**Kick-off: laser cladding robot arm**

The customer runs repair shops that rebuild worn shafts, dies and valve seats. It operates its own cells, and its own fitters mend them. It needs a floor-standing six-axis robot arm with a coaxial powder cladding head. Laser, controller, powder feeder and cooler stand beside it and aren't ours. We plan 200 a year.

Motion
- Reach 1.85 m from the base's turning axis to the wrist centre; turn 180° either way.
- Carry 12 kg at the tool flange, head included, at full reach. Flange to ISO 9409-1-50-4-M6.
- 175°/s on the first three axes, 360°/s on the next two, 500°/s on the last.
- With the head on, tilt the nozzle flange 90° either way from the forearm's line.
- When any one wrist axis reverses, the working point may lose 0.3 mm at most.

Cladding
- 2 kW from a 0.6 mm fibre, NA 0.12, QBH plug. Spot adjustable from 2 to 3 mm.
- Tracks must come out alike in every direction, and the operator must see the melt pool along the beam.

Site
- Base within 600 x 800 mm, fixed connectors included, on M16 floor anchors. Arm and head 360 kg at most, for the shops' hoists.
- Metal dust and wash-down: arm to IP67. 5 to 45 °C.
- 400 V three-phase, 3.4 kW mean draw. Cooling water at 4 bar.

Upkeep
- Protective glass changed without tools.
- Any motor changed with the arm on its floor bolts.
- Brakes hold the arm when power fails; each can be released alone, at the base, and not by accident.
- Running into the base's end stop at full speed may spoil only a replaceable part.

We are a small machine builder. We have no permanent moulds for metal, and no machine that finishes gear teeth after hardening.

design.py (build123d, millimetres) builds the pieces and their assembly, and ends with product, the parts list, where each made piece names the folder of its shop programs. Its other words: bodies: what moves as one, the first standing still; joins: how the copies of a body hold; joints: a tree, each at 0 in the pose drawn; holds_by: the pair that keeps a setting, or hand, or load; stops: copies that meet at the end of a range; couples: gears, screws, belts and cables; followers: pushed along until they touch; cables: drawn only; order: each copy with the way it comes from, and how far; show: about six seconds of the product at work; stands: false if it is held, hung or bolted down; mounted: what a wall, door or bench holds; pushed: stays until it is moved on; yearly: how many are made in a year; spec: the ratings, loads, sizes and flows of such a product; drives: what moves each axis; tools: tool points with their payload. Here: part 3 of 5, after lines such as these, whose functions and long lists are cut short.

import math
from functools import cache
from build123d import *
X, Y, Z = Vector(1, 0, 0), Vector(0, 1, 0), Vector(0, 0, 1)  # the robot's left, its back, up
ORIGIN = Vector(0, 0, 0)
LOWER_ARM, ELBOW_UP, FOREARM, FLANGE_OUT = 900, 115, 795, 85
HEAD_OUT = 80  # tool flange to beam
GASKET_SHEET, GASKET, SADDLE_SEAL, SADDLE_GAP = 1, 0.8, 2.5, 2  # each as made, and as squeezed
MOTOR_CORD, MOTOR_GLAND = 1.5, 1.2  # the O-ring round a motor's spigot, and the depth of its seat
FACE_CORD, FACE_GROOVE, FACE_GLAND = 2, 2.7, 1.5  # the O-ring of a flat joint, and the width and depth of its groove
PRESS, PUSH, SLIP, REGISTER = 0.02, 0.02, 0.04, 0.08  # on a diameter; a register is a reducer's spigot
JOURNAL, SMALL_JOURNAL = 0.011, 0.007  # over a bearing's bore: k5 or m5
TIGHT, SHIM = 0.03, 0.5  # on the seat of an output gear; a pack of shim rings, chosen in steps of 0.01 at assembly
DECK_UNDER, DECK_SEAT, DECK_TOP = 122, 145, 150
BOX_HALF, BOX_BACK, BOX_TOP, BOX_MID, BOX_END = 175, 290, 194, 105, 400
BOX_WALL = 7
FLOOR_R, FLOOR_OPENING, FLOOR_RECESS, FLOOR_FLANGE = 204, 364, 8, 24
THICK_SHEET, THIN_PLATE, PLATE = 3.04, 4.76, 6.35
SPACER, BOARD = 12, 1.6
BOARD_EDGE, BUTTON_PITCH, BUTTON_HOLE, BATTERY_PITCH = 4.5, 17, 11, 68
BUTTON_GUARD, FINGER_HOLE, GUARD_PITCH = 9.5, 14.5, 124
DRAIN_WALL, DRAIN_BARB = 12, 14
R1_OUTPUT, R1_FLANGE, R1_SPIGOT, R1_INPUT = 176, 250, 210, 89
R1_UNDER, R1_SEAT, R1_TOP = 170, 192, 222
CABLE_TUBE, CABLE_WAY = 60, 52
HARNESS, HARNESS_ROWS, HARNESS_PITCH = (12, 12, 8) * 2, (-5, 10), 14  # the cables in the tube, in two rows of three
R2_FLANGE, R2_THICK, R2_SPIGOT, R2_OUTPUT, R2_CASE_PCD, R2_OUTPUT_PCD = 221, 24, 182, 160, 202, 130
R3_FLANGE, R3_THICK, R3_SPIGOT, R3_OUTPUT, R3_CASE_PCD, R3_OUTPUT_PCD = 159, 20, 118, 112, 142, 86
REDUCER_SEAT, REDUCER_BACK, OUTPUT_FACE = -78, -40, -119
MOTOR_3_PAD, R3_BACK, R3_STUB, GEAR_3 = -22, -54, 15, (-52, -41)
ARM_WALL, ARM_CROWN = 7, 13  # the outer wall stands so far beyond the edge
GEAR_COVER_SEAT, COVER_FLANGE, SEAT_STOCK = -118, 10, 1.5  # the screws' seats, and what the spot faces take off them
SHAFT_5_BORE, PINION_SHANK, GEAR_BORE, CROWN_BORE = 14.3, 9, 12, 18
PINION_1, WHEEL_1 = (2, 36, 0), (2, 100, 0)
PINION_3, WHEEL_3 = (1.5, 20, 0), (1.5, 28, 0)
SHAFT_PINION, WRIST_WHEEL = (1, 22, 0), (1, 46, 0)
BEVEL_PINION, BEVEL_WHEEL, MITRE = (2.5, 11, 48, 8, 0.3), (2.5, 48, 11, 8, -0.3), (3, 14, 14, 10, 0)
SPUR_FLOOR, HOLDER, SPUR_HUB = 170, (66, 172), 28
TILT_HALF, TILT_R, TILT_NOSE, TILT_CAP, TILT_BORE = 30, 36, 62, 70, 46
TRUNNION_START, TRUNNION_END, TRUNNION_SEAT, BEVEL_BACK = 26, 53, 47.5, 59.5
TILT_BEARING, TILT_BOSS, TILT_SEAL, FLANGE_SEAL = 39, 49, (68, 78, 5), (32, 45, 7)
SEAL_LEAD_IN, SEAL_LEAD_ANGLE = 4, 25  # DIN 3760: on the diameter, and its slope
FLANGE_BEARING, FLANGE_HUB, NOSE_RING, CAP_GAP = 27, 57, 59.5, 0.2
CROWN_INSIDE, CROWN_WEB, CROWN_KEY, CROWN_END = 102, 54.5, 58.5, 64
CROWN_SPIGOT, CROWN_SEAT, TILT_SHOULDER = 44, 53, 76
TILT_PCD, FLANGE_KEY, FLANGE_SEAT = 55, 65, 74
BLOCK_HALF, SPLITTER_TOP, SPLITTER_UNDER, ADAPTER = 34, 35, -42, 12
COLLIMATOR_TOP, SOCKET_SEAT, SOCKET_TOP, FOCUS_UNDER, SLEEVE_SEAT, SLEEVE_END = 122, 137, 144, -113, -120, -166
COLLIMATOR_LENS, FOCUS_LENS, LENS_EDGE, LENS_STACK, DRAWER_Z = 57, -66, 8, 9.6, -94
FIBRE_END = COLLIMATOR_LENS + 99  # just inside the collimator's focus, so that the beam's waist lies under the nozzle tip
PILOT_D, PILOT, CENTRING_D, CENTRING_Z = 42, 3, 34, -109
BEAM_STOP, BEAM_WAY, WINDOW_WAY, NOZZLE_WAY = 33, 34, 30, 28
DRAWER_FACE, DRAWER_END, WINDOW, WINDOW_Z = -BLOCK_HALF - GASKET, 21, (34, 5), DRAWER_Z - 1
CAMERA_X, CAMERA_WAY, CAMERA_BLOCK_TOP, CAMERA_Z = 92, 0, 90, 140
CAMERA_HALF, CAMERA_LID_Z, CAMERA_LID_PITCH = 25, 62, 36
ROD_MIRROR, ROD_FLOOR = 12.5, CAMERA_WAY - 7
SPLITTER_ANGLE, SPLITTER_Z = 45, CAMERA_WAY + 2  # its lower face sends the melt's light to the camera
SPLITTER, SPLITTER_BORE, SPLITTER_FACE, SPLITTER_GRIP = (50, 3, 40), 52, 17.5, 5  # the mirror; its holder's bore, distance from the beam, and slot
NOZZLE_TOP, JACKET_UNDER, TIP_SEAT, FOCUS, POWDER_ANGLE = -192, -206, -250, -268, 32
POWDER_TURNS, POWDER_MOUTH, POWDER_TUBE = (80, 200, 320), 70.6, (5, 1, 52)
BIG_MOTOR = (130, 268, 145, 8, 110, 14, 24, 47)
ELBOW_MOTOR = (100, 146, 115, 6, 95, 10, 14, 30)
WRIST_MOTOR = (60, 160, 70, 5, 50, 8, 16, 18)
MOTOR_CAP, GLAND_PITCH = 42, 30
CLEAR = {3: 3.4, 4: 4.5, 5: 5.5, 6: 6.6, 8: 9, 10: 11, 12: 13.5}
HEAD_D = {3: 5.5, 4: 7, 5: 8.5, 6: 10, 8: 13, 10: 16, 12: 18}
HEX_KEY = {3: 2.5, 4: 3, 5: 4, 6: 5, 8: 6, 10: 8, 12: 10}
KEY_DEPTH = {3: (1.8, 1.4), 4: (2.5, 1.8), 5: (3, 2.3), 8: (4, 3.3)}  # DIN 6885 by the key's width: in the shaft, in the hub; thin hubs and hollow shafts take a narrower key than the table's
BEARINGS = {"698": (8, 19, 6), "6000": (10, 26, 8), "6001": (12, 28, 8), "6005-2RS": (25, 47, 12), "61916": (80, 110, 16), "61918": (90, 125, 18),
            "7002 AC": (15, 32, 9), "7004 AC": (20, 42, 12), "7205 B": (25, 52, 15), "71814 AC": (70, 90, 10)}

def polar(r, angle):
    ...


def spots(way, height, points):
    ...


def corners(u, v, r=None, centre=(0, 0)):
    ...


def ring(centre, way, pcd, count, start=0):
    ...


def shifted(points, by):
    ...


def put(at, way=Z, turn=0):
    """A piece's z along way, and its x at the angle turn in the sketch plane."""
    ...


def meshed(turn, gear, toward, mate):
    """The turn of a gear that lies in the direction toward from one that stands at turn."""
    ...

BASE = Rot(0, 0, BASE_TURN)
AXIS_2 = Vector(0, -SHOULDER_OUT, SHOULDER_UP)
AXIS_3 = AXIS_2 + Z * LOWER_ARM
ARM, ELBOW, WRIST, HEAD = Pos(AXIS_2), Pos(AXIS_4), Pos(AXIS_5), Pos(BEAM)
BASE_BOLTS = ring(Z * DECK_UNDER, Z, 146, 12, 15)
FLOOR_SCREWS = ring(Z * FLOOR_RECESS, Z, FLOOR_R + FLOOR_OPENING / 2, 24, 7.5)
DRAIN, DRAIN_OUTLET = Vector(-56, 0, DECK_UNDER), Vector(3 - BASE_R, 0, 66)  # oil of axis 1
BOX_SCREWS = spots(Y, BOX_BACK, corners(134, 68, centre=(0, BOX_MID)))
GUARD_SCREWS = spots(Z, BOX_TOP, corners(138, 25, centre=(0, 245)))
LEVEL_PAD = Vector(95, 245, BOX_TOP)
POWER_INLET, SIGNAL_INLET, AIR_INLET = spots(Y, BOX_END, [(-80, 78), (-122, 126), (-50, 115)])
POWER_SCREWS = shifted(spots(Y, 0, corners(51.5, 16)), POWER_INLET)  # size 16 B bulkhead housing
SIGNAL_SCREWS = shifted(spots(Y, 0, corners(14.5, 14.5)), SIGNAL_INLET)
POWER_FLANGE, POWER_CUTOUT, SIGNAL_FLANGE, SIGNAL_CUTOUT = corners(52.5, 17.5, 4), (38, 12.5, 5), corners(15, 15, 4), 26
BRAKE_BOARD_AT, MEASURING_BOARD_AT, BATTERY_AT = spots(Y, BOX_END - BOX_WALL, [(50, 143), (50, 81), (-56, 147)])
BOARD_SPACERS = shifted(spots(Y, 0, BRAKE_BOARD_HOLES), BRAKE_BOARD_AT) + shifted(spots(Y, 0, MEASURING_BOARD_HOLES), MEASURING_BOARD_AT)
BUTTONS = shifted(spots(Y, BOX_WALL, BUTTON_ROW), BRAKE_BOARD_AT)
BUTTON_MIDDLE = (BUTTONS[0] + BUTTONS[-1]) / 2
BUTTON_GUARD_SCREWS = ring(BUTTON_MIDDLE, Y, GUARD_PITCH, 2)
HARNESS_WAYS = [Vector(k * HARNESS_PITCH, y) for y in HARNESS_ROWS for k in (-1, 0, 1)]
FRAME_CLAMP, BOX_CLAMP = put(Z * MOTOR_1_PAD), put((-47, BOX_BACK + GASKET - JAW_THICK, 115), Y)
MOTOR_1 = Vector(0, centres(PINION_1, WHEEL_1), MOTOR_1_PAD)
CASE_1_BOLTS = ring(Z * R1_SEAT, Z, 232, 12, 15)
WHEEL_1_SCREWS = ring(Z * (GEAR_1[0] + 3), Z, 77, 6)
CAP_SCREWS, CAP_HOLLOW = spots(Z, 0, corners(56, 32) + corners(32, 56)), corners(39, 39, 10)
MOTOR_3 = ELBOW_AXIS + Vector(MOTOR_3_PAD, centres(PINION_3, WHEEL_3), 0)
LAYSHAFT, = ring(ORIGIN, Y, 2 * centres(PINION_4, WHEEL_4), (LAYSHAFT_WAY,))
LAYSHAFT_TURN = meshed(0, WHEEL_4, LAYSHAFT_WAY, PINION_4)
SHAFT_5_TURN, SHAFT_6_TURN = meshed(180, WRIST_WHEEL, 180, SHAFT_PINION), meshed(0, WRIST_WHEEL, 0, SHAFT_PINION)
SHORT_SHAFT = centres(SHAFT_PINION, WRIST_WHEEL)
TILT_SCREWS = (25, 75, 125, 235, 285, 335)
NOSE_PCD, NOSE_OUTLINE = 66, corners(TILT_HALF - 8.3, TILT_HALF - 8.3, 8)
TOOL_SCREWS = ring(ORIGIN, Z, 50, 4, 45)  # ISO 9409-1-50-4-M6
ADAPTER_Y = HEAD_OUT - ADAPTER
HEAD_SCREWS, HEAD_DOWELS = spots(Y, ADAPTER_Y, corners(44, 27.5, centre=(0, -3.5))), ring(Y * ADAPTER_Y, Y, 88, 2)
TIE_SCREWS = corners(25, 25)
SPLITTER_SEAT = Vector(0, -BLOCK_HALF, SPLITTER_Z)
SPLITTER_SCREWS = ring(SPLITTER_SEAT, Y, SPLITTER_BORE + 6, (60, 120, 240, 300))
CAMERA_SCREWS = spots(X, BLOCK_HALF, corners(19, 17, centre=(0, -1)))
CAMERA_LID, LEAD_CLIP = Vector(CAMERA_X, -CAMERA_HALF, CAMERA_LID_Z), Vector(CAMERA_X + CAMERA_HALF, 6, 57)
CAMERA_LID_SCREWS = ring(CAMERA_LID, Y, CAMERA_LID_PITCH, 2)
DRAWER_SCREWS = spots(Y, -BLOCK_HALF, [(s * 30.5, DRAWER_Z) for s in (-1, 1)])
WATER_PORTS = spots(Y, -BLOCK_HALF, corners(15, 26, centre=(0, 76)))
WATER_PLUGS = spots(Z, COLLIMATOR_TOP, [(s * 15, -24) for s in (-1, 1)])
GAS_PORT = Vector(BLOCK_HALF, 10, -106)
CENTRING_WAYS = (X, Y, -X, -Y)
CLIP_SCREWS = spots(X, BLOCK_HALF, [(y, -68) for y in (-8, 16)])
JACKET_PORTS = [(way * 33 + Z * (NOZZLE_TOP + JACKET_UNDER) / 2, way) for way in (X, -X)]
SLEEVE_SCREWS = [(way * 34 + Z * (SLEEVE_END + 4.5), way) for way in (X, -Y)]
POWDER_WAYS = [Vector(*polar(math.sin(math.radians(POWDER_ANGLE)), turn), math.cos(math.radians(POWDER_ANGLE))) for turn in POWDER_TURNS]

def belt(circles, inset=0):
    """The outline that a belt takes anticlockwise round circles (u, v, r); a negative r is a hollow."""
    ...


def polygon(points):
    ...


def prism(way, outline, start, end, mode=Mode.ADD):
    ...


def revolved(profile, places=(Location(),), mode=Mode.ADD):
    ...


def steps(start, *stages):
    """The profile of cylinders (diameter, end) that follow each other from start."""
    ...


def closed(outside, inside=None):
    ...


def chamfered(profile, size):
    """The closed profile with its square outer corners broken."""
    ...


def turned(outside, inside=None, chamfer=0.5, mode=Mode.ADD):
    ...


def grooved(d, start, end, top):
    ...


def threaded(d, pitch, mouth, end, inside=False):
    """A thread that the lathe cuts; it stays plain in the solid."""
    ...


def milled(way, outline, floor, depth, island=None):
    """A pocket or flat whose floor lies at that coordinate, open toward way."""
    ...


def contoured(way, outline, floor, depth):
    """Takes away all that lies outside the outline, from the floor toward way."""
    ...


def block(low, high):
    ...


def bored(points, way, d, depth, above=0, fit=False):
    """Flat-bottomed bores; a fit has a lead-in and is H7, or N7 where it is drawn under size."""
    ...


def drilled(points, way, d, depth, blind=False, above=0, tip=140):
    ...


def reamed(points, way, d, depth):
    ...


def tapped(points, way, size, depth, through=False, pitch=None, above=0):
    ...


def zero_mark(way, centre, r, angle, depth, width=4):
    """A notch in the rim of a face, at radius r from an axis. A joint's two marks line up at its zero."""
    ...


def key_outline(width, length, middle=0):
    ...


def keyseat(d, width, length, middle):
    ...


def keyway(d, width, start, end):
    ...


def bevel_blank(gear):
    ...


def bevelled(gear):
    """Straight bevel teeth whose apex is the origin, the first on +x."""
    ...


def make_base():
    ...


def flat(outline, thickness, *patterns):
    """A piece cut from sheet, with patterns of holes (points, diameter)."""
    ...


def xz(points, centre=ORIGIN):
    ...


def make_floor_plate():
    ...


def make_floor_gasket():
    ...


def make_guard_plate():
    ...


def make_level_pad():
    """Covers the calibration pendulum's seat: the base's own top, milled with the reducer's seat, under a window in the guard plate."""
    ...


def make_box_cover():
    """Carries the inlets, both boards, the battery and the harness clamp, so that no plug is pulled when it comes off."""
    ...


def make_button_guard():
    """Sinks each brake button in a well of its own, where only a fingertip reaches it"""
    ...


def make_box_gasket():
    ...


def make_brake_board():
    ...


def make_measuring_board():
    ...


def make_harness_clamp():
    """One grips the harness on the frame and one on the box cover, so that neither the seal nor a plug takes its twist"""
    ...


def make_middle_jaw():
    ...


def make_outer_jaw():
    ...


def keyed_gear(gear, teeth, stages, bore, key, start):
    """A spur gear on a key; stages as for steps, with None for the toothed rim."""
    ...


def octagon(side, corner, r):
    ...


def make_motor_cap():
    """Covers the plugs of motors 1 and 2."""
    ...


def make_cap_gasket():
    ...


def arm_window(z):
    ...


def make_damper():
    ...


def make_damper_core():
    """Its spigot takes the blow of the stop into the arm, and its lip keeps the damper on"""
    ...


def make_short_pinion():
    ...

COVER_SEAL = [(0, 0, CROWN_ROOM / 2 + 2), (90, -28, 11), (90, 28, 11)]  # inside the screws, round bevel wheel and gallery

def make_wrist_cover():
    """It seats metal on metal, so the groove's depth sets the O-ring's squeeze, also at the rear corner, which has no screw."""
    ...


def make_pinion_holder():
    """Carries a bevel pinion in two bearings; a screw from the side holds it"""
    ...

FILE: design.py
def make_pinion_spacer():
    """Takes the nut's force from inner ring to inner ring; it is ground to the length that gives the pair a light preload"""
    with BuildPart() as sleeve:
        turned(steps(HOLDER[0] + 9, (20, HOLDER[1] - 9)), steps(HOLDER[0] + 9, (15.08, HOLDER[1] - 9)), 0.3)
    return sleeve.part


def bevel_shaft(gear, collar, *stages):
    blank = bevel_blank(gear)
    turned(blank + steps(blank[-1][1], collar, *stages), chamfer=0.3)
    bevelled(gear)


def make_bevel_pinion():
    end = HOLDER[1] + SPUR_HUB - 2
    with BuildPart() as pinion:
        bevel_shaft(BEVEL_PINION, (20, HOLDER[0]), (15 + JOURNAL, HOLDER[1] - 0.3), (GEAR_BORE + PRESS, end), (10, end + 8))
        grooved(14.6, HOLDER[0] + 13, HOLDER[1] - 13, 15)  # the front bearing passes freely here
        grooved(8.6, end, end + 2, 10)
        threaded(10, 1, end + 8, end + 2)
        keyseat(GEAR_BORE, 4, 20, HOLDER[1] + SPUR_HUB / 2)
    return pinion.part


def make_wrist_wheel():
    """Turned end for end, it serves axis 5 or axis 6"""
    return keyed_gear(WRIST_WHEEL, (2, 12), [(20, 2), (None, 12), (20, SPUR_HUB)], GEAR_BORE, 4, 0)


def crown():
    """The rim of a bevel wheel, from the toes of its teeth round to its back."""
    blank = bevel_blank(BEVEL_WHEEL)
    return [*blank, (blank[-1][0], BEVEL_BACK - SHORT_SHAFT)]


def make_bevel_wheel_5():
    """Sits on the left trunnion. The sum of the two tilt shims preloads the bearings, and their difference sets this mesh"""
    start, end = TILT_BOSS + SHIM - SHORT_SHAFT, BEVEL_BACK - SHORT_SHAFT
    with BuildPart() as wheel:
        turned(crown(), steps(crown()[0][1], (CROWN_INSIDE, start), (CROWN_SPIGOT, end)))
        milled(-Z, belt([(0, 0, CROWN_INSIDE / 2)]), CROWN_WEB - SHORT_SHAFT, CROWN_WEB - TILT_BOSS, island=belt([(0, 0, TILT_SHOULDER / 2)]))
        screws = ring(Z * end, Z, TILT_PCD, TILT_SCREWS)
        bored(screws, Z, 9, BEVEL_BACK - CROWN_SEAT)
        drilled(screws, Z, CLEAR[5], end - start)
        bevelled(BEVEL_WHEEL)
    return wheel.part


def trunnion_journal():
    """Spigot, lead-in, seal track and bearing seat. The bearing is pressed on at the bench, clear of the track, and its outer ring guides the track into the lip."""
    track = TILT_HALF + SEAL_LEAD_IN / 2 / math.tan(math.radians(SEAL_LEAD_ANGLE))
    return [*steps(TRUNNION_START, (TILT_BORE - PUSH, TILT_HALF)), (TILT_SEAL[0] - SEAL_LEAD_IN, TILT_HALF),
            *steps(track, (TILT_SEAL[0], TILT_BEARING - 0.5), (BEARINGS["71814 AC"][0] + JOURNAL, TILT_BOSS + SHIM))]


def make_left_trunnion():
    """Six screws clamp it between the bevel wheel of axis 5 and the tilt housing"""
    shoulder, end = TILT_BOSS + SHIM, BEVEL_BACK - 3
    with BuildPart() as trunnion:
        turned(trunnion_journal() + steps(shoulder, (CROWN_SPIGOT - PUSH, end)), steps(TRUNNION_START, (36, end)))
        drilled(ring(Z * shoulder, Z, TILT_PCD, TILT_SCREWS), Z, CLEAR[5], shoulder - TILT_HALF)
    return trunnion.part


def make_bevel_wheel_6():
    """Keyed and pressed on the cross shaft, against the shim that sets its mesh.
    The trunnion's screws pass through its web, and two M6 screws jack it off against the trunnion"""
    start, end = TRUNNION_END + SHIM - SHORT_SHAFT, CROWN_END - SHORT_SHAFT
    with BuildPart() as wheel:
        turned(crown() + steps(crown()[-1][1], (30, end)), steps(crown()[0][1], (CROWN_INSIDE, start), (CROWN_BORE, end)))
        milled(-Z, belt([(0, 0, CROWN_INSIDE / 2)]), CROWN_WEB - SHORT_SHAFT, CROWN_WEB - TRUNNION_END, island=belt([(0, 0, 13)]))
        drilled(ring(Z * (BEVEL_BACK - SHORT_SHAFT), Z, TILT_PCD, TILT_SCREWS), Z, 10, BEVEL_BACK - CROWN_WEB)
        tapped(ring(Z * (BEVEL_BACK - SHORT_SHAFT), Z, TILT_PCD, 2), Z, 6, BEVEL_BACK - TRUNNION_END, through=True)
        keyway(CROWN_BORE, 4, start, end)
        bevelled(BEVEL_WHEEL)
    return wheel.part


def make_trunnion():
    """The right trunnion; the cross shaft of axis 6 runs inside it"""
    with BuildPart() as trunnion:
        turned(trunnion_journal() + steps(TILT_BOSS + SHIM, (TILT_SHOULDER, TRUNNION_END)),
               steps(TRUNNION_START, (42, TRUNNION_START + 12), (37, TRUNNION_END - 12), (42, TRUNNION_END)))
        screws = ring(Z * TRUNNION_END, Z, TILT_PCD, TILT_SCREWS)
        bored(screws, Z, 9, TRUNNION_END - TRUNNION_SEAT)
        drilled(screws, Z, CLEAR[5], TRUNNION_END - TILT_HALF)
    return trunnion.part


def make_cross_shaft():
    """Its end screw clamps shims, inner rings, spacer and bevel wheel as one solid stack"""
    with BuildPart() as shaft:
        bevel_shaft(MITRE, (26, TRUNNION_START - SHIM), (20 + JOURNAL, TRUNNION_END + 0.3), (CROWN_BORE + TIGHT, CROWN_END - 0.5))
        keyseat(CROWN_BORE, 4, 8, CROWN_KEY)
        tapped([Z * (CROWN_END - 0.5)], Z, 6, 15.5)
    return shaft.part


def make_flange_shaft():
    with BuildPart() as shaft:
        bevel_shaft(MITRE, (32, FLANGE_BEARING - SHIM), (25 + JOURNAL, FLANGE_HUB - 0.5), (20 + TIGHT, FLANGE_SEAT - 1))
        keyseat(20, 4, 12, FLANGE_KEY)
        tapped([Z * (FLANGE_SEAT - 1)], Z, 6, 15.5)
    return shaft.part


def make_tilt_housing():
    with BuildPart() as housing:
        block((-TILT_HALF, -TILT_NOSE, -TILT_R - 1), (TILT_HALF, TILT_R + 3, TILT_R + 1))
        contoured(X, belt([(0, 0, TILT_R), (-24, 39, -9), (-TILT_NOSE - 6, 26, 4), (-TILT_NOSE - 6, -26, 4), (-24, -39, -9)]), -TILT_HALF, 2 * TILT_HALF)
        contoured(-Y, belt(NOSE_OUTLINE), -TILT_R - 1, TILT_NOSE - TILT_R - 1)
        bored(-Y * TILT_NOSE, -Y, BEARINGS["7205 B"][1] - PRESS, TILT_NOSE - FLANGE_BEARING, fit=True)
        bored(-Y * FLANGE_BEARING, -Y, TILT_BORE + 0.5, 15)
        bored(-X * TILT_HALF, -X, TILT_BORE, 2 * TILT_HALF + 1, fit=True)
        for way in (X, -X):
            tapped(ring(way * TILT_HALF, X, TILT_PCD, TILT_SCREWS), way, 5, 10)
        tapped(ring(-Y * TILT_NOSE, Y, NOSE_PCD, 4, 45), -Y, 4, 10)
    return housing.part


def make_nose_cap():
    """Clamps the outer rings of the flange's matched bearings, which stand back to back, and holds the lip seal."""
    spigot = BEARINGS["7205 B"][1]
    with BuildPart() as cap:
        turned(steps(FLANGE_HUB, (spigot - REGISTER, TILT_NOSE + CAP_GAP), (80, TILT_CAP)), steps(FLANGE_HUB, (42, TILT_CAP - FLANGE_SEAL[2]), (FLANGE_SEAL[1], TILT_CAP)))
        grooved(spigot - 3, NOSE_RING - 1.3, NOSE_RING + 1.3, spigot)
        contoured(Z, belt(NOSE_OUTLINE), TILT_NOSE, TILT_CAP - TILT_NOSE)
        screws = ring(Z * TILT_CAP, Z, NOSE_PCD, 4, 45)
        bored(screws, Z, 7.5, 4)
        drilled(shifted(screws, Z * (TILT_NOSE - TILT_CAP)), -Z, CLEAR[4], TILT_CAP - TILT_NOSE)
        zero_mark(Z, Z * TILT_CAP, TILT_HALF, 90, 3)
    return cap.part


def make_tool_flange():
    """ISO 9409-1-50-4-M6: 63 h8 outside, 31.5 H7 pilot, 6 H7 pin hole."""
    with BuildPart() as flange:
        turned(steps(FLANGE_HUB, (FLANGE_SEAL[0] - 1, FLANGE_HUB + 2), (FLANGE_SEAL[0], TILT_CAP + 1.5), (63, FLANGE_OUT)), steps(FLANGE_HUB, (20, FLANGE_SEAT), (26, FLANGE_OUT - 6), (31.5, FLANGE_OUT)))
        keyway(20, 4, FLANGE_HUB, FLANGE_SEAT)
        zero_mark(-Z, Z * (TILT_CAP + 1.5), 32, 90, 3)
        tapped(shifted(TOOL_SCREWS, Z * FLANGE_OUT), Z, 6, FLANGE_OUT - TILT_CAP - 1.5, through=True)
        reamed([Vector(25, 0, FLANGE_OUT)], Z, 6, 8)
    return flange.part


def make_flange_disc():
    """Draws the flange, or the bevel wheel that drives it, against its bearings and closes its keyway"""
    with BuildPart() as disc:
        turned(steps(FLANGE_SEAT, (25.9, FLANGE_SEAT + 3)), steps(FLANGE_SEAT, (CLEAR[6], FLANGE_SEAT + 3)), 0.2)
    return disc.part


# ======== Cladding head
def make_adapter():
    with BuildPart() as plate:
        block((-54, ADAPTER_Y, -40), (54, HEAD_OUT + 4, 34))
        contoured(Y, belt([(0, 0, (31.5 - SLIP) / 2)]), HEAD_OUT, 4)  # pilot of ISO 9409-1-50-4-M6
        reamed([Vector(0, HEAD_OUT, 25)], Y, 6.03, 8.5)
        screws = ring(Y * ADAPTER_Y, Y, 50, 4, 45)
        bored(screws, -Y, 11, 6.5)
        drilled(screws, -Y, CLEAR[6], ADAPTER)
        tapped(HEAD_SCREWS, -Y, 6, ADAPTER, through=True)
        reamed(HEAD_DOWELS, -Y, 6, 8)
    return plate.part


def make_splitter_block():
    """The middle block: it hangs on the adapter's two dowels and holds the mirror that the camera looks into."""
    with BuildPart() as body:
        block((-56, -BLOCK_HALF, SPLITTER_UNDER), (54, ADAPTER_Y, SPLITTER_TOP))
        milled(X, belt(corners(50, 50, 9, (ADAPTER_Y - 69, 0))), BLOCK_HALF, 20)
        contoured(-Y, belt([(60, -50, 2), (60, 45, 2), (-24, 43, 2), (-55, 14, 2), (-55, -22, 2), (-30, -50, 2)]), BLOCK_HALF, 2 * BLOCK_HALF)
        bored(Z * SPLITTER_TOP, Z, PILOT_D, PILOT + 0.5, fit=True)
        bored(Z * SPLITTER_UNDER, -Z, PILOT_D, PILOT, fit=True)
        bored(Z * SPLITTER_TOP, Z, BEAM_WAY, SPLITTER_TOP - SPLITTER_UNDER + 1)
        bored(SPLITTER_SEAT, -Y, SPLITTER_BORE, BLOCK_HALF + 20, fit=True)
        drilled([Vector(BLOCK_HALF, 0, CAMERA_WAY)], X, 16, 16)
        bored([p - Y * 10 for p in HEAD_SCREWS if p.X < 0], -Y, 12, 0, above=92)
        drilled(HEAD_SCREWS, Y, CLEAR[6], 10)
        reamed(HEAD_DOWELS, Y, 6.03, 11)
        milled(Y, belt(corners(19, 19, 9, (-2, 0))), BLOCK_HALF - 2, ADAPTER_Y - BLOCK_HALF + 2)  # lightening, under the adapter
        tapped(SPLITTER_SCREWS, -Y, 3, 7.5)
        tapped(CAMERA_SCREWS, X, 4, 8)
        tapped(spots(Z, SPLITTER_TOP, TIE_SCREWS), Z, 5, 10)
        tapped(spots(Z, SPLITTER_UNDER, TIE_SCREWS), -Z, 5, 14)
    return body.part


SPLITTER_SLOT = [(*polar(s * (SPLITTER_BORE / 2 + 1), SPLITTER_ANGLE), SPLITTER[1] / 2 + 0.1) for s in (1, -1)]


def make_splitter_holder():
    """The mirror is glued in its slot, outside the beam's way."""
    end = SPLITTER_FACE - BLOCK_HALF
    with BuildPart() as holder:
        turned(steps(end, (SPLITTER_BORE - SLIP, 0), (65, 4)))
        milled(-Z, belt(SPLITTER_SLOT), end + SPLITTER_GRIP, SPLITTER_GRIP)
        drilled(spots(Z, 4, xz(SPLITTER_SCREWS, SPLITTER_SEAT)), Z, CLEAR[3], 4)
    return holder.part


def lens_seat(top, seat):
    """A 38 lens under an O-ring and a sleeve"""
    bored(Z * top, Z, PILOT_D, top - seat - LENS_EDGE, fit=True)
    bored(Z * (seat + LENS_EDGE), Z, 38, LENS_EDGE, fit=True)


def tie_holes(low, high):
    drilled(spots(Z, high, TIE_SCREWS), Z, CLEAR[5], (high - low) / 2)
    drilled(spots(Z, low, TIE_SCREWS), -Z, CLEAR[5], (high - low) / 2)


def make_collimator_block():
    with BuildPart() as body:
        block((-BLOCK_HALF, -BLOCK_HALF, SPLITTER_TOP - PILOT), (BLOCK_HALF, BLOCK_HALF, COLLIMATOR_TOP))
        contoured(-Z, belt([(0, 0, (PILOT_D - SLIP) / 2)]), SPLITTER_TOP, PILOT)
        lens_seat(COLLIMATOR_TOP, COLLIMATOR_LENS)
        bored(Z * (SPLITTER_TOP - PILOT), -Z, BEAM_WAY, COLLIMATOR_LENS - SPLITTER_TOP + PILOT + 1)
        tie_holes(SPLITTER_TOP, COLLIMATOR_TOP)
        drilled(WATER_PLUGS, Z, 7, 76, blind=True)  # cooling water
        tapped(WATER_PLUGS, Z, 8, 11, pitch=1)
        tapped(WATER_PORTS, -Y, 5, 8, through=True)
    return body.part


DRAWER_SECTION = corners(16, 1.5, 5, (0, DRAWER_Z))

def make_focus_block():
    with BuildPart() as body:
        block((-BLOCK_HALF, -BLOCK_HALF, FOCUS_UNDER), (BLOCK_HALF, 58, SPLITTER_UNDER))
        lens_seat(SPLITTER_UNDER, FOCUS_LENS)
        bored(Z * FOCUS_LENS, Z, BEAM_WAY, 18)
        bored(Z * FOCUS_UNDER, -Z, WINDOW_WAY, FOCUS_LENS - FOCUS_UNDER - 17)
        tie_holes(FOCUS_UNDER, SPLITTER_UNDER)
        milled(-Y, belt(DRAWER_SECTION), DRAWER_END + 1, BLOCK_HALF + DRAWER_END + 1)
        tapped(DRAWER_SCREWS, -Y, 3, 7)
        tapped([GAS_PORT], X, 5, 7)
        drilled([GAS_PORT], X, 3, 24)  # shielding gas, under the window
        bored(Z * FOCUS_UNDER, -Z, CENTRING_D + 2, 9)
        for way in CENTRING_WAYS:
            mouth = Z * CENTRING_Z + way * (CENTRING_D / 2 + 11)
            bored(mouth, way, 4.5, 0, above=33)
            tapped([mouth], way, 4, 10, through=True)
        tapped(CLIP_SCREWS, X, 4, 8)  # for a clip on the cell's hoses
    return body.part


def lens_sleeve(length):
    """Holds a lens down on its seat through an O-ring; its end is the pilot of the piece above"""
    with BuildPart() as sleeve:
        turned(steps(0, (PILOT_D - SLIP, length + PILOT)), steps(0, (BEAM_STOP, length + PILOT)), 0.3)
    return sleeve.part


def make_collimator_sleeve():
    return lens_sleeve(COLLIMATOR_TOP - COLLIMATOR_LENS - LENS_STACK)


def make_focus_sleeve():
    return lens_sleeve(SPLITTER_UNDER - FOCUS_LENS - LENS_STACK)


def make_window_drawer():
    """A sprung seal between the glass and the slot's roof holds the glass down and shuts off the lens."""
    with BuildPart() as drawer:
        block((-BLOCK_HALF, DRAWER_FACE - 4, DRAWER_Z - 11), (BLOCK_HALF, DRAWER_END, DRAWER_Z + 11))
        contoured(Y, belt(DRAWER_SECTION, 0.05), DRAWER_FACE, DRAWER_END - DRAWER_FACE)
        bored(Z * (DRAWER_Z + 6.5), Z, WINDOW[0] + 0.2, DRAWER_Z + 6.5 - WINDOW_Z)
        bored(Z * WINDOW_Z, Z, WINDOW_WAY, 6.5)
        drilled(shifted(DRAWER_SCREWS, -Y * (4 + GASKET)), -Y, CLEAR[3], 4)
    return drawer.part


def make_drawer_gasket():
    return flat(belt(corners(BLOCK_HALF - 1, 10, 1, (0, DRAWER_Z))) - belt(DRAWER_SECTION), GASKET_SHEET, (xz(DRAWER_SCREWS), CLEAR[3]))


def make_fibre_socket():
    """Centres the fibre's QBH receiver over the collimator."""
    with BuildPart() as socket:
        turned(steps(COLLIMATOR_TOP, (86, SOCKET_TOP)), steps(COLLIMATOR_TOP, (PILOT_D, COLLIMATOR_TOP + PILOT), (30, SOCKET_TOP - 16), (36, SOCKET_TOP - PILOT), (PILOT_D, SOCKET_TOP)))
        threaded(36, 1, SOCKET_TOP - PILOT, SOCKET_TOP - 13, inside=True)
        contoured(Z, belt(corners(26, 26, 5)), SOCKET_TOP - 12, 12)
        contoured(-Z, belt(corners(26, 26, 5)), COLLIMATOR_TOP + 11, 11)
        bored(spots(Z, SOCKET_TOP, TIE_SCREWS), Z, 9.5, SOCKET_TOP - SOCKET_SEAT)
        drilled(spots(Z, COLLIMATOR_TOP, TIE_SCREWS), -Z, CLEAR[5], SOCKET_SEAT - COLLIMATOR_TOP)
    return socket.part


def make_camera_block():
    with BuildPart() as body:
        block((BLOCK_HALF, -CAMERA_HALF, -26), (CAMERA_X + CAMERA_HALF, CAMERA_HALF, CAMERA_BLOCK_TOP))
        milled(-Y, belt(corners(20, 40, 9, (CAMERA_X - 54, 79))), CAMERA_HALF, 2 * CAMERA_HALF)
        milled(-Y, belt(corners(40, 10, 9, (CAMERA_X + 18, -28))), CAMERA_HALF, 2 * CAMERA_HALF)
        drilled([Vector(BLOCK_HALF, 0, CAMERA_WAY)], -X, 12, CAMERA_X - BLOCK_HALF, blind=True)
        tapped([Vector(CAMERA_X, 0, CAMERA_BLOCK_TOP)], Z, 24, 13, pitch=1.5)
        bored(Vector(CAMERA_X, 0, CAMERA_BLOCK_TOP), Z, ROD_MIRROR, CAMERA_BLOCK_TOP - ROD_FLOOR)
        bored(shifted(CAMERA_SCREWS, X * 14), X, 8, 0, above=CAMERA_X + 11 - BLOCK_HALF)
        drilled(CAMERA_SCREWS, -X, CLEAR[4], 14)
        for p in CAMERA_SCREWS[2:]:  # the front screws' heads lie open
            milled(-Y, belt(corners(2, 2, 3, (p.X + 19, p.Z))), p.Y, CAMERA_HALF + p.Y)
        drilled(spots(Y, -CAMERA_HALF, xz(HEAD_SCREWS[1:2])), -Y, 7, 2 * CAMERA_HALF)  # a driver's way to the head screw
        drilled([Vector(CAMERA_X + 3, -CAMERA_HALF, CAMERA_WAY - 4)], -Y, 3, CAMERA_HALF - 4)  # the mirror is glued through it
        drilled([CAMERA_LID], -Y, 12, CAMERA_HALF, blind=True)  # to blow the mirror clean
        tapped(CAMERA_LID_SCREWS, -Y, 3, 8)
        tapped([LEAD_CLIP], X, 4, 8)  # for a clip on the camera's lead
    return body.part


def make_camera_lid():
    return flat(belt(corners(21, 21, 3)), THICK_SHEET, (xz(CAMERA_LID_SCREWS, CAMERA_LID), CLEAR[3]))


def make_camera_barrel():
    with BuildPart() as barrel:
        turned([*steps(CAMERA_BLOCK_TOP - 10, (24, CAMERA_BLOCK_TOP), (49, 116), (44, 132)), (39, CAMERA_Z)], steps(CAMERA_BLOCK_TOP - 10, (16, CAMERA_Z - 10), (25, CAMERA_Z)))
        grooved(21.8, CAMERA_BLOCK_TOP - 3, CAMERA_BLOCK_TOP, 24)
        grooved(41, 116, 120, 44)
        threaded(24, 1.5, CAMERA_BLOCK_TOP - 10, CAMERA_BLOCK_TOP - 3)
        threaded(25, 0.75, CAMERA_Z, CAMERA_Z - 7, inside=True)
    return barrel.part


def make_outer_sleeve():
    """Four screws on its spigot shift the nozzle 0.5 each way, to centre the powder on the beam; the tie screws then clamp it."""
    with BuildPart() as sleeve:
        turned(steps(SLEEVE_END, (68, SLEEVE_SEAT), (86, FOCUS_UNDER), (CENTRING_D, FOCUS_UNDER + 7)), steps(SLEEVE_END, (48, SLEEVE_SEAT - 6), (NOZZLE_WAY, FOCUS_UNDER + 7)))
        grooved(60, SLEEVE_END + 9, SLEEVE_SEAT, 68)
        bored(spots(Z, SLEEVE_END, TIE_SCREWS), -Z, 10, 10)  # the tie screws' heads pass here
        contoured(Z, belt(corners(26, 26, 5)), SLEEVE_SEAT, FOCUS_UNDER - SLEEVE_SEAT)
        drilled(spots(Z, FOCUS_UNDER, TIE_SCREWS), Z, 6, FOCUS_UNDER - SLEEVE_SEAT)
        for at, way in SLEEVE_SCREWS:
            tapped([at], way, 5, 10.5, through=True)
    return sleeve.part


def make_inner_sleeve():
    """Slides in the outer sleeve to set how far the powder's focus lies past the beam's, and so the spot's size; two set screws lock it."""
    with BuildPart() as sleeve:
        turned(steps(NOZZLE_TOP, (60, SLEEVE_END), (48 - SLIP, SLEEVE_END + 36)), steps(NOZZLE_TOP, (36, NOZZLE_TOP + 15), (24, SLEEVE_END + 36)))
        threaded(36, 1, NOZZLE_TOP, NOZZLE_TOP + 12, inside=True)
    return sleeve.part


def make_nozzle_core():
    with BuildPart() as core:
        turned([(26, TIP_SEAT - 3.7), (28, TIP_SEAT - 3.7), (84, -214), (84, -211), (68, JACKET_UNDER), *steps(JACKET_UNDER, (54 - 0.06, NOZZLE_TOP), (36, NOZZLE_TOP + 10))],
               [(14, TIP_SEAT), *steps(TIP_SEAT, (9, -224), (16, NOZZLE_TOP + 10))])
        grooved(42, JACKET_UNDER + 3, NOZZLE_TOP - 3, 54)  # cooling water
        grooved(34.4, NOZZLE_TOP, NOZZLE_TOP + 2, 36)
        threaded(36, 1, NOZZLE_TOP + 10, NOZZLE_TOP + 2)
        tapped([Z * TIP_SEAT], -Z, 10, 14, pitch=1)
        for way in POWDER_WAYS:  # three powder jets that meet at the focus
            mouth = Z * FOCUS + way * POWDER_MOUTH
            drilled([mouth], way, POWDER_TUBE[0] + 0.1, 8, blind=True, above=0.5, tip=118)
            drilled([mouth], way, 3, 32, blind=True)
            drilled([Z * FOCUS + way * 19], -way, 2, 21, blind=True, above=0.5)
        for turn in (110, 290):  # holes for a pin spanner, square to the cone
            out = Vector(*polar(1, turn))
            drilled([out * 37 - Z * 221, out * 23.5 - Z * 240], (out - Z * 0.7).normalized(), 4, 3, blind=True, above=1, tip=118)
    return core.part


def make_water_jacket():
    with BuildPart() as jacket:
        turned(steps(JACKET_UNDER, (68, NOZZLE_TOP)), steps(JACKET_UNDER, (54, NOZZLE_TOP)))
        for at, way in JACKET_PORTS:
            bored(at, way, 10, 0, above=2)
            tapped([at], way, 5, 6.5, through=True)
    return jacket.part


def make_nozzle_tip():
    with BuildPart() as tip:
        turned([(7, -7), (12, -1.5), (12, 0), (10, 0), (10, 12)], steps(-7, (5, 12)), 0.3)
        grooved(8.6, 0, 2, 10)
        threaded(10, 1, 12, 2)
    return tip.part


def make_powder_tube():
    d, wall, length = POWDER_TUBE
    with BuildPart() as tube:
        revolved(closed(steps(0, (d, length)), steps(0, (d - 2 * wall, length))))
    return tube.part


def make_hose_barb():
    with BuildPart() as barb:
        turned([(8, 0), (8, 4), (6.6, 8)], steps(0, (POWDER_TUBE[0] + 0.1, 8)), 0.3)
    return barb.part


# ======== Bought parts
def hexagon(flats):
    return polygon([polar(flats / math.sqrt(3), 60 * k) for k in range(6)])


def plain_holes(points, d, start, end):
    revolved(closed(steps(start, (d, end))), [Pos(p.X, p.Y) for p in points], Mode.SUBTRACT)


def round_part(outside, inside=None, chamfer=0):
    with BuildPart() as part:
        revolved(chamfered(closed(outside, inside), chamfer) if chamfer else closed(outside, inside))
    return part.part


def socket_screw(size, length, head, key, socket):
    with BuildPart() as screw:
        revolved(closed([(size - 1, -length), (size, 0.5 - length), (size, 0), *head]))
        prism(Z, hexagon(key), head[-1][1] - socket, head[-1][1], Mode.SUBTRACT)
    return screw.part


@cache
def cap_screw(size, length):
    return socket_screw(size, length, [(HEAD_D[size], 0), (HEAD_D[size], 0.9 * size), (0.89 * HEAD_D[size], size)], HEX_KEY[size], 0.55 * size)


def shoulder_screw():
    with BuildPart() as screw:
        revolved(closed([(9, -76), *steps(-75.5, (10, -60), (12 - SLIP, 0), (18, 9))]))
        prism(Z, hexagon(6), 4, 9, Mode.SUBTRACT)
    return screw.part


@cache
def button_screw(length):
    return socket_screw(6, length, [(10.5, 0), (10.5, 0.5), (8.6, 2.2), (5.2, 3.3)], 4, 2)


@cache
def set_screw(size, length):
    return socket_screw(size, length, [(size, 0)], size / 2, size / 2)


@cache
def oil_plug():
    return socket_screw(12, 12, [(17, 0), (17, 3)], 6, 7)


@cache
def nut(size, flats, height):
    with BuildPart() as part:
        prism(Z, hexagon(flats), 0, height)
        Hole(size / 2)
    return part.part


def lock_nut():
    with BuildPart() as part:
        add(nut(6, 10, 5.2))
        revolved(closed([(9.4, 5.2), (8, 7)], steps(5.2, (6, 7))))
    return part.part


@cache
def washer(bore, outside, height):
    return round_part(steps(0, (outside, height)), steps(0, (bore, height)))


@cache
def dowel(d, length):
    return round_part(steps(0, (d, length)), chamfer=0.6)


@cache
def o_ring(bore, cord):
    with BuildPart() as part:
        Torus((bore + cord) / 2, cord / 2)
    return part.part


def face_o_ring(circles):
    with BuildPart() as part:
        path = belt(circles).outer_wire()
        sweep(Plane(path @ 0, z_dir=path % 0) * belt([(0, 0, FACE_CORD / 2)]), path)
    return part.part


@cache
def key(width, length):
    with BuildPart() as part:
        prism(X, key_outline(width, length), 0, width)
    return part.part


def keyed(d, width, middle):
    return Pos(d / 2 - KEY_DEPTH[width][0], 0, middle)


def circlip():
    with BuildPart() as part:
        add(washer(22.9, 29, 1.2))
        prism(Z, polygon(corners(10, 1.5, centre=(10, 0))), 0, 2, Mode.SUBTRACT)
    return part.part


def raceway(name, shouldered, gap=0):
    """Where a bearing's rings part. Shouldered: the balls go with the inner ring, and the outer ring's shoulder bears on them"""
    d, outside, width = BEARINGS[name]
    land, balls = (d + share * (outside - d) + gap for share in (0.32, 0.7))
    return steps(0, (land, 0.3 * width - gap / 12), (balls, width)) if shouldered else steps(0, (land, width))


@cache
def inner(name, shouldered=False):
    d, _, width = BEARINGS[name]
    return round_part(raceway(name, shouldered), [(d + 0.6, 0), (d, 0.3), (d, width - 0.3), (d + 0.6, width)])


@cache
def outer(name, shouldered=False):
    _, outside, width = BEARINGS[name]
    return round_part([(outside - 0.6, 0), (outside, 0.3), (outside, width - 0.3), (outside - 0.6, width)], raceway(name, shouldered, 0.6))


def lip_seal(d, outside, width):
    return round_part([(outside - 1, 0), (outside, 0.5), (outside, width - 0.5), (outside - 1, width)], [(d + 3, 0), (d, width / 4), (d, width / 4 + 0.5), (d + 4, 0.75 * width), (d + 1, width)])


def rotor_stages(motor, gap=0):
    """Shaft, magnet drum, brake disc and resolver."""
    side, length, *_, shaft, _ = motor
    return [(d + 2 * gap, round(f * length) + s * gap) for d, f, s in
            ((shaft, 0.16, -1), (0.56 * side, 0.64, 1), (shaft, 0.74, -1), (0.6 * side, 0.77, 1), (shaft, 0.87, -1), (0.3 * side, 0.94, 1))]


@cache
def motor_case(motor):
    side, length, pcd, screw, spigot, flange, *_ = motor
    with BuildPart() as case:
        prism(Z, belt(octagon(side, side / 20, 2)), 0, flange)
        with BuildPart():
            prism(Z, belt(octagon(side, side * 2 / 13, side / 22)), flange, length)
            plain_holes(ring(ORIGIN, Z, pcd, 4, 45), HEAD_D[screw] + 5, flange, length)
        revolved(closed([(spigot - 1, -4), (spigot - PUSH, -3.5), (spigot - PUSH, 0)]))
        revolved(closed(steps(-4, *rotor_stages(motor, 0.4))), mode=Mode.SUBTRACT)
        plain_holes(ring(ORIGIN, Z, pcd, 4, 45), CLEAR[screw], 0, flange)
        with Locations(*[(side / 2 + 5, s * 14, length - 40) if motor == ELBOW_MOTOR else (0, s * 14, length + 5) for s in (-1, 1)]):  # power and resolver sockets
            Box(12, 20, 12)
        if motor == BIG_MOTOR:
            plain_holes(CAP_SCREWS, 5, length - 14, length)
            prism(Y, belt(corners(40, 1, 2, (0, 128))), side / 2 - 1, side / 2 + 2)  # rib
    return case.part


@cache
def motor_rotor(motor):
    *_, shaft, out = motor
    with BuildPart() as rotor:
        revolved(chamfered(closed(steps(-out, *rotor_stages(motor))), 0.5))
        if motor == WRIST_MOTOR:
            plain_holes([ORIGIN], PINION_SHANK, -out, 1)
        else:
            width = 8 if shaft > 22 else 5
            prism(X, key_outline(width, out - 14, -out / 2 - 4), 0, shaft / 2 + KEY_DEPTH[width][1] - 0.3)
            revolved(closed(steps(-8, (shaft + 6, -4.5))))
            plain_holes([ORIGIN], width, -out, 19 - out)
    return rotor.part


def o_ring_groove(spigot, z):
    revolved(closed(steps(z - 2, (spigot + 1, z + 2)), steps(z - 2, (spigot - 5, z + 2))), mode=Mode.SUBTRACT)


def reducer_1_case():
    with BuildPart() as case:
        revolved(chamfered(closed(steps(DECK_TOP + 3, (200, R1_UNDER), (R1_FLANGE, R1_SEAT), (R1_SPIGOT - REGISTER, R1_TOP)), steps(DECK_TOP + 3, (176.2, 164.9), (188.2, 210.1), (176.2, R1_TOP))), 0.5))
        o_ring_groove(R1_SPIGOT, R1_SEAT + 8)
        plain_holes(CASE_1_BOLTS, CLEAR[10], R1_UNDER, R1_SEAT)
    return case.part


def reducer_1_output():
    with BuildPart() as output:
        revolved(chamfered(closed(steps(DECK_SEAT, (R1_OUTPUT - REGISTER, 165), (188, 210), (R1_OUTPUT, R1_TOP)), steps(DECK_SEAT, (CABLE_TUBE + 0.2, 169.9), (100.2, 200.1), (R1_INPUT + 0.2, R1_TOP))), 0.5))
        plain_holes(BASE_BOLTS, 12, DECK_SEAT, DECK_SEAT + 22)
        plain_holes([DRAIN], 8, DECK_SEAT, R1_TOP)
    return output.part


def reducer_1_input():
    top = WHEEL_1_SCREWS[0].Z
    with BuildPart() as shaft:
        revolved(chamfered(closed(steps(170, (100, 200), (R1_INPUT - PUSH, top)), steps(170, (64, top))), 0.5))
        plain_holes(WHEEL_1_SCREWS, 6, top - 14, top)
    return shaft.part


def reducer_case(flange, thick, spigot, output, pcd, back):
    """Reducers 2 and 3 lie along z as they do along the robot's x."""
    with BuildPart() as case:
        revolved(chamfered(closed(steps(-110, (output + 14, REDUCER_SEAT - thick), (flange, REDUCER_SEAT), (spigot - REGISTER, back)),
                                  steps(-110, (output + 0.2, -100.1), (output + 6.2, -84.9), (0, back))), 0.5))
        o_ring_groove(spigot, REDUCER_SEAT + 6)
        plain_holes(ring(ORIGIN, Z, pcd, 12, 15), CLEAR[10 if flange == R2_FLANGE else 8], REDUCER_SEAT - thick, REDUCER_SEAT)
        revolved(closed(input_profile(flange, 0.1)), mode=Mode.SUBTRACT)
    return case.part


def input_profile(flange, gap=0):
    stages = ([(28, -66 - gap), (44, -50 + gap), (38, REDUCER_BACK + 4)] if flange == R2_FLANGE else
              [(20, -74 - gap), (22, GEAR_3[0]), (R3_STUB, REDUCER_BACK + 1), (12 + SMALL_JOURNAL, REDUCER_BACK + 9)])
    return steps(-84.8 - 2 * gap, *[(d + 2 * gap, z) for d, z in stages])


def reducer_output(output, pcd, size):
    with BuildPart() as carrier:
        revolved(chamfered(closed(steps(OUTPUT_FACE, (output - REGISTER, -100), (output + 6, -85))), 0.5))
        plain_holes(ring(ORIGIN, Z, pcd, 12, 15), size, OUTPUT_FACE, OUTPUT_FACE + 22)
    return carrier.part


def reducer_2_input():
    shaft = BIG_MOTOR[6]
    with BuildPart() as gear:
        revolved(closed(input_profile(R2_FLANGE)))
        plain_holes([ORIGIN], shaft, -64, 0)
        prism(Z, polygon(corners(shaft / 4 + KEY_DEPTH[8][1], 4, centre=(shaft / 4, 0))), -64, 0, Mode.SUBTRACT)
    return gear.part


def reducer_3_input():
    """The reducer's input gear comes as a part of its own: it takes its wheel and bearing under the press, and then slides in between the planets."""
    with BuildPart() as shaft:
        revolved(chamfered(closed(input_profile(R3_FLANGE)), 0.5))
        prism(X, key_outline(5, 10, sum(GEAR_3) / 2), 0, R3_STUB / 2 + KEY_DEPTH[5][1] - 0.3)
    return shaft.part


@cache
def gland():
    with BuildPart() as part:
        revolved(closed([*steps(-8, (20, 8), (24, 20)), (18, 25)]))
        prism(Z, hexagon(24), 0, 5)
        Hole(6.5)
    return part.part


def harness_seal():
    """Shuts the tube's upper end round the cables; the harness clamp holds it down."""
    with BuildPart() as part:
        revolved(closed([(CABLE_TUBE + 2, -10), *steps(-8, (CABLE_TUBE + 6.5, 0), (72, 3))]))
        for at, d in zip(HARNESS_WAYS, HARNESS):
            plain_holes([at], d, -10, 3)
    return part.part


def button_cap():
    """A grommet in the wall, and a thin cone that lets head and stem sink 2.5; the switch closes after 1.2."""
    with BuildPart() as part:
        revolved([(0, 5.2 - BOX_WALL - SPACER), (7, 5.2 - BOX_WALL - SPACER), (7, 3.5), (9.4, 3.5), (14.4, 1), (8, 1), (8, -BOX_WALL - 1.5),
                  *steps(-BOX_WALL - 1.5, (BUTTON_HOLE + 2, -BOX_WALL), (BUTTON_HOLE + 0.6, 0), (16, 1)), (10, 4), (10, 6), (0, 6)])
    return part.part


def earth_lug():
    with BuildPart() as part:
        prism(Z, belt([(0, 0, 6), (8, 0, 2.5)]), 0, 1)
        Hole(3.2)
        prism(Z, belt([(8, 0, 2.3)]), 1, 12)
    return part.part


def blanking_plug():
    with BuildPart() as part:
        revolved(closed(steps(-BOX_WALL, (16, 0))))
        prism(Z, hexagon(22), 0, 6)
    return part.part


def drain_union():
    with BuildPart() as part:
        revolved(closed(steps(-DRAIN_WALL - DRAIN_BARB, (13, -DRAIN_WALL), (16, 6), (18, 18))))
        prism(Z, hexagon(22), 0, 6)
    return part.part


@cache
def fitting(thread, length, flats, height, bore):
    with BuildPart() as part:
        revolved(closed(steps(-length, (thread, 0), (flats - 1, height - 2), (flats, height))))
        prism(Z, hexagon(flats), 0, height / 3)
        Hole(bore / 2)
    return part.part


@cache
def spacer():
    with BuildPart() as part:
        prism(Z, hexagon(5.5), 0, SPACER)
        revolved(closed(steps(-6, (3, 0))))
        plain_holes([ORIGIN], 3, SPACER - 8, SPACER)
    return part.part


def power_inlet():
    with BuildPart() as part:
        prism(Z, belt(POWER_FLANGE), GASKET, 5)
        prism(Z, belt(corners(42, 15, 4)), 5, 28)
        prism(Z, belt(corners(36, 11, 5)), -22, GASKET)
        prism(Z, belt(corners(39, 12, 4)), 14, 28, Mode.SUBTRACT)
        plain_holes(spots(Z, 0, xz(POWER_SCREWS, POWER_INLET)), CLEAR[4], 0, 5)
    return part.part


def signal_inlet():
    with BuildPart() as part:
        prism(Z, belt(SIGNAL_FLANGE), GASKET, 3.5)
        revolved(closed(steps(-18, (25, GASKET), (28, 20))))
        plain_holes([ORIGIN], 22, 8, 20)
        plain_holes(spots(Z, 0, xz(SIGNAL_SCREWS, SIGNAL_INLET)), CLEAR[3], 0, 3.5)
    return part.part


def lugged_block(length, width, height, pitch):
    with BuildPart() as part:
        prism(Z, belt(corners(length / 2 - 3, width / 2 - 3, 3)), 0, height)
        prism(Z, belt([(-pitch / 2, 0, 5), (pitch / 2, 0, 5)]), 0, 4)
        plain_holes(ring(ORIGIN, Z, pitch, 2), CLEAR[4], 0, 4)
    return part.part


@cache
def cable_clamp():
    with BuildPart() as part:
        prism(Z, belt(corners(11, 24, 3)), 0, 22)
        for side in (-1, 1):
            prism(X, belt([(side * GLAND_PITCH / 2, 11, 6)]), -20, 20, Mode.SUBTRACT)
        Hole(CLEAR[6] / 2)
    return part.part


def edge_guard():
    """A rubber channel round the edge of a cable window, its long leg outside"""
    with BuildPart() as part:
        for lap, start, end in ((4, -2, 0), (0, 0, ARM_WALL), (1, ARM_WALL, ARM_WALL + 2)):
            prism(Z, belt(arm_window(0), -lap) - belt(arm_window(0), 2.5), start, end)
        fillet([edge for k in (0, -1) for edge in part.faces().sort_by(Axis.Z)[k].inner_wires()[0].edges()], 1.8)
    return part.part


@cache
def lens(crown):
    with BuildPart() as part:
        with BuildSketch(Plane.XZ):
            with BuildLine():
                Polyline((0, LENS_EDGE + crown), (0, 0), (18.95, 0), (18.95, LENS_EDGE), (BEAM_STOP / 2, LENS_EDGE))
                TangentArc((0, LENS_EDGE + crown), (BEAM_STOP / 2, LENS_EDGE), tangent=(1, 0))
            make_face()
        revolve(axis=Axis.Z)
    return part.part


def splitter_mirror():
    with BuildPart() as part:
        Box(*SPLITTER, align=(Align.CENTER, Align.CENTER, Align.MIN))
    return part.part


def rod_mirror():
    with BuildPart() as part:
        revolved(closed(steps(ROD_FLOOR, (ROD_MIRROR - 0.1, CAMERA_WAY + ROD_MIRROR))))
        split(bisect_by=Plane(Z * CAMERA_WAY, z_dir=(-1, 0, 1)), keep=Keep.BOTTOM)
    return part.part


def camera():
    with BuildPart() as part:
        revolved(chamfered(closed(steps(-5, (25, 0), (39, 45), (33, 64))), 1))
        plain_holes(ring(ORIGIN, Z, 41, 16), 4, 6, 40)  # flutes of the focusing ring
        prism(X, belt([(-6, 60, 2.5)]), -20, 0)  # its lock screw
    return part.part


def fibre_receiver():
    """QBH: its cone seats the plug with the fibre's end at the collimator's focus. Bayonet and interlock contacts are inside the unit."""
    with BuildPart() as part:
        revolved(chamfered(closed(steps(SOCKET_TOP - 12, (36, SOCKET_TOP - PILOT + 0.5), (PILOT_D - SLIP, SOCKET_TOP), (50, 179), (55, 202)),
                                  steps(SOCKET_TOP - 12, (14, FIBRE_END - 6)) + steps(FIBRE_END, (18, 193), (30, 202))), 0.5))
        prism(X, belt([(0, SOCKET_TOP + 8, 4)]), 20, 31)
        revolved(closed(steps(202, (4, 206))), [Pos(p) for p in ring(ORIGIN, Z, 38, 2)])  # guide pins
        revolved(closed(steps(25, (4, 28))), [Rot(0, 0, -60) * put(Z * 193, X)], Mode.SUBTRACT)  # set screw of the bayonet ring
    return part.part


def window_seal():
    """A U of PTFE round a spring, as free; the slot's roof presses it in by 0.3."""
    with BuildPart() as part:
        revolved([(29, 0.2), (32, 0), (34, 0), (34, 0.6), (30.2, 0.8), (30.2, 1.8), (34, 2), (34, 2.4), (32.4, 2.8), (29, 2.4)])
    return part.part


def thumb_screw():
    with BuildPart() as part:
        revolved(chamfered(closed(steps(-10, (3, 0), (6, 4), (8, 11))), 0.4))
        plain_holes(ring(ORIGIN, Z, 8.4, 16), 1, 4, 11)
    return part.part


# ======== Assembly
def at_each(link, points, way, lift, part, turn=0):
    return [link * put(p + way * lift, way, turn) * part for p in points]


def motor_rings(link, points, way, motor):
    return at_each(link, points, way, -MOTOR_GLAND / 2, o_ring(motor[4], MOTOR_CORD))


def forward(turn=0, at=ORIGIN):
    return ELBOW * put(at, -Y, turn)


def up(z):
    return Pos(0, 0, z)


FRAME = Location()
REDUCER_2, REDUCER_3 = put(AXIS_2, X), put(AXIS_3, X)
ROTOR_1 = put(MOTOR_1, Z, meshed(0, WHEEL_1, 90, PINION_1))
ROTOR_3 = ELBOW * put(MOTOR_3, X, meshed(0, WHEEL_3, 0, PINION_3))
LAY, SHAFT_5, SHAFT_6 = forward(LAYSHAFT_TURN, LAYSHAFT), forward(SHAFT_5_TURN), forward(SHAFT_6_TURN)
PINIONS = [WRIST * put(X * SHORT_SHAFT, Y, 180), WRIST * put(-X * SHORT_SHAFT, Y)]
CROSS, TOOL = WRIST * put(ORIGIN, -X), WRIST * put(ORIGIN, -Y, 90)
ON_SEAM = Rot(90, 0, 0)
HARNESS_CLAMPS = [FRAME_CLAMP, BASE * BOX_CLAMP]
IN_GROOVE = up(FACE_GLAND - FACE_CORD / 2)

if __name__ == "__main__":
    motor_cap, damper, short_pinion, wrist_cover, cover_ring = make_motor_cap(), make_damper(), make_short_pinion(), make_wrist_cover(), face_o_ring(COVER_SEAL)
    holder, bevel_pinion, wrist_wheel, powder_tube, hose_barb = make_pinion_holder(), make_bevel_pinion(), make_wrist_wheel(), make_powder_tube(), make_hose_barb()
    damper_core, cap_gasket, pinion_spacer, end_disc = make_damper_core(), make_cap_gasket(), make_pinion_spacer(), make_flange_disc()
    harness_clamp, middle_jaw, outer_jaw, window_guard = make_harness_clamp(), make_middle_jaw(), make_outer_jaw(), edge_guard()
    assembly = Compound(children=[
        BASE * make_base(),  # Base-1
        BASE * up(FLOOR_RECESS - GASKET) * make_floor_gasket(),  # Floor gasket-1
        BASE * up(FLOOR_RECESS - GASKET - THICK_SHEET) * make_floor_plate(),  # Floor plate-1
        *at_each(BASE, FLOOR_SCREWS, -Z, GASKET + THICK_SHEET, button_screw(12)),  # Floor plate screw
        BASE * up(BOX_TOP) * make_guard_plate(),  # Guard plate-1
        *at_each(BASE, GUARD_SCREWS, Z, THICK_SHEET, button_screw(12)),  # Guard screw
        BASE * Pos(LEVEL_PAD + Z * THICK_SHEET) * make_level_pad(),  # Level pad-1
        *at_each(BASE, [LEVEL_PAD], Z, THICK_SHEET + PLATE, button_screw(16)),  # Level pad screw
        BASE * Pos(0, BOX_BACK + GASKET) * ON_SEAM * make_box_gasket(),  # Box gasket-1
        BASE * make_box_cover(),  # Box cover-1
        *at_each(BASE, BOX_SCREWS, Y, COVER_FLANGE, cap_screw(6, 20)),  # Box cover screw
        BASE * put(POWER_INLET, Y) * flat(belt(POWER_FLANGE) - belt(corners(*POWER_CUTOUT)), GASKET_SHEET, (xz(POWER_SCREWS, POWER_INLET), CLEAR[4])),  # Power connector gasket-1
        BASE * put(SIGNAL_INLET, Y) * flat(belt(SIGNAL_FLANGE), GASKET_SHEET, ([(0, 0)], SIGNAL_CUTOUT), (xz(SIGNAL_SCREWS, SIGNAL_INLET), CLEAR[3])),  # Signal connector gasket-1
        BASE * put(POWER_INLET, Y) * power_inlet(),  # Power connector-1
        *at_each(BASE, POWER_SCREWS, Y, 5, cap_screw(4, 10)),  # Power connector screw
        BASE * put(SIGNAL_INLET, Y) * signal_inlet(),  # Signal connector-1
        *at_each(BASE, SIGNAL_SCREWS, Y, 3.5, cap_screw(3, 8)),  # Signal connector screw
        BASE * put(AIR_INLET, Y) * blanking_plug(),  # Air port plug-1
        *at_each(BASE, BUTTONS, Y, 0, button_cap()),  # Brake button cap
        BASE * put(BUTTON_MIDDLE, Y) * make_button_guard(),  # Button guard-1
        *at_each(BASE, BUTTON_GUARD_SCREWS, Y, BUTTON_GUARD, cap_screw(4, 16)),  # Button guard screw
        *at_each(BASE, BOARD_SPACERS, -Y, 0, spacer()),  # Board spacer
        BASE * put(BRAKE_BOARD_AT - Y * (SPACER + BOARD), Y, 180) * make_brake_board(),  # Brake release board-1
        BASE * put(MEASURING_BOARD_AT - Y * SPACER, -Y) * make_measuring_board(),  # Measuring board-1
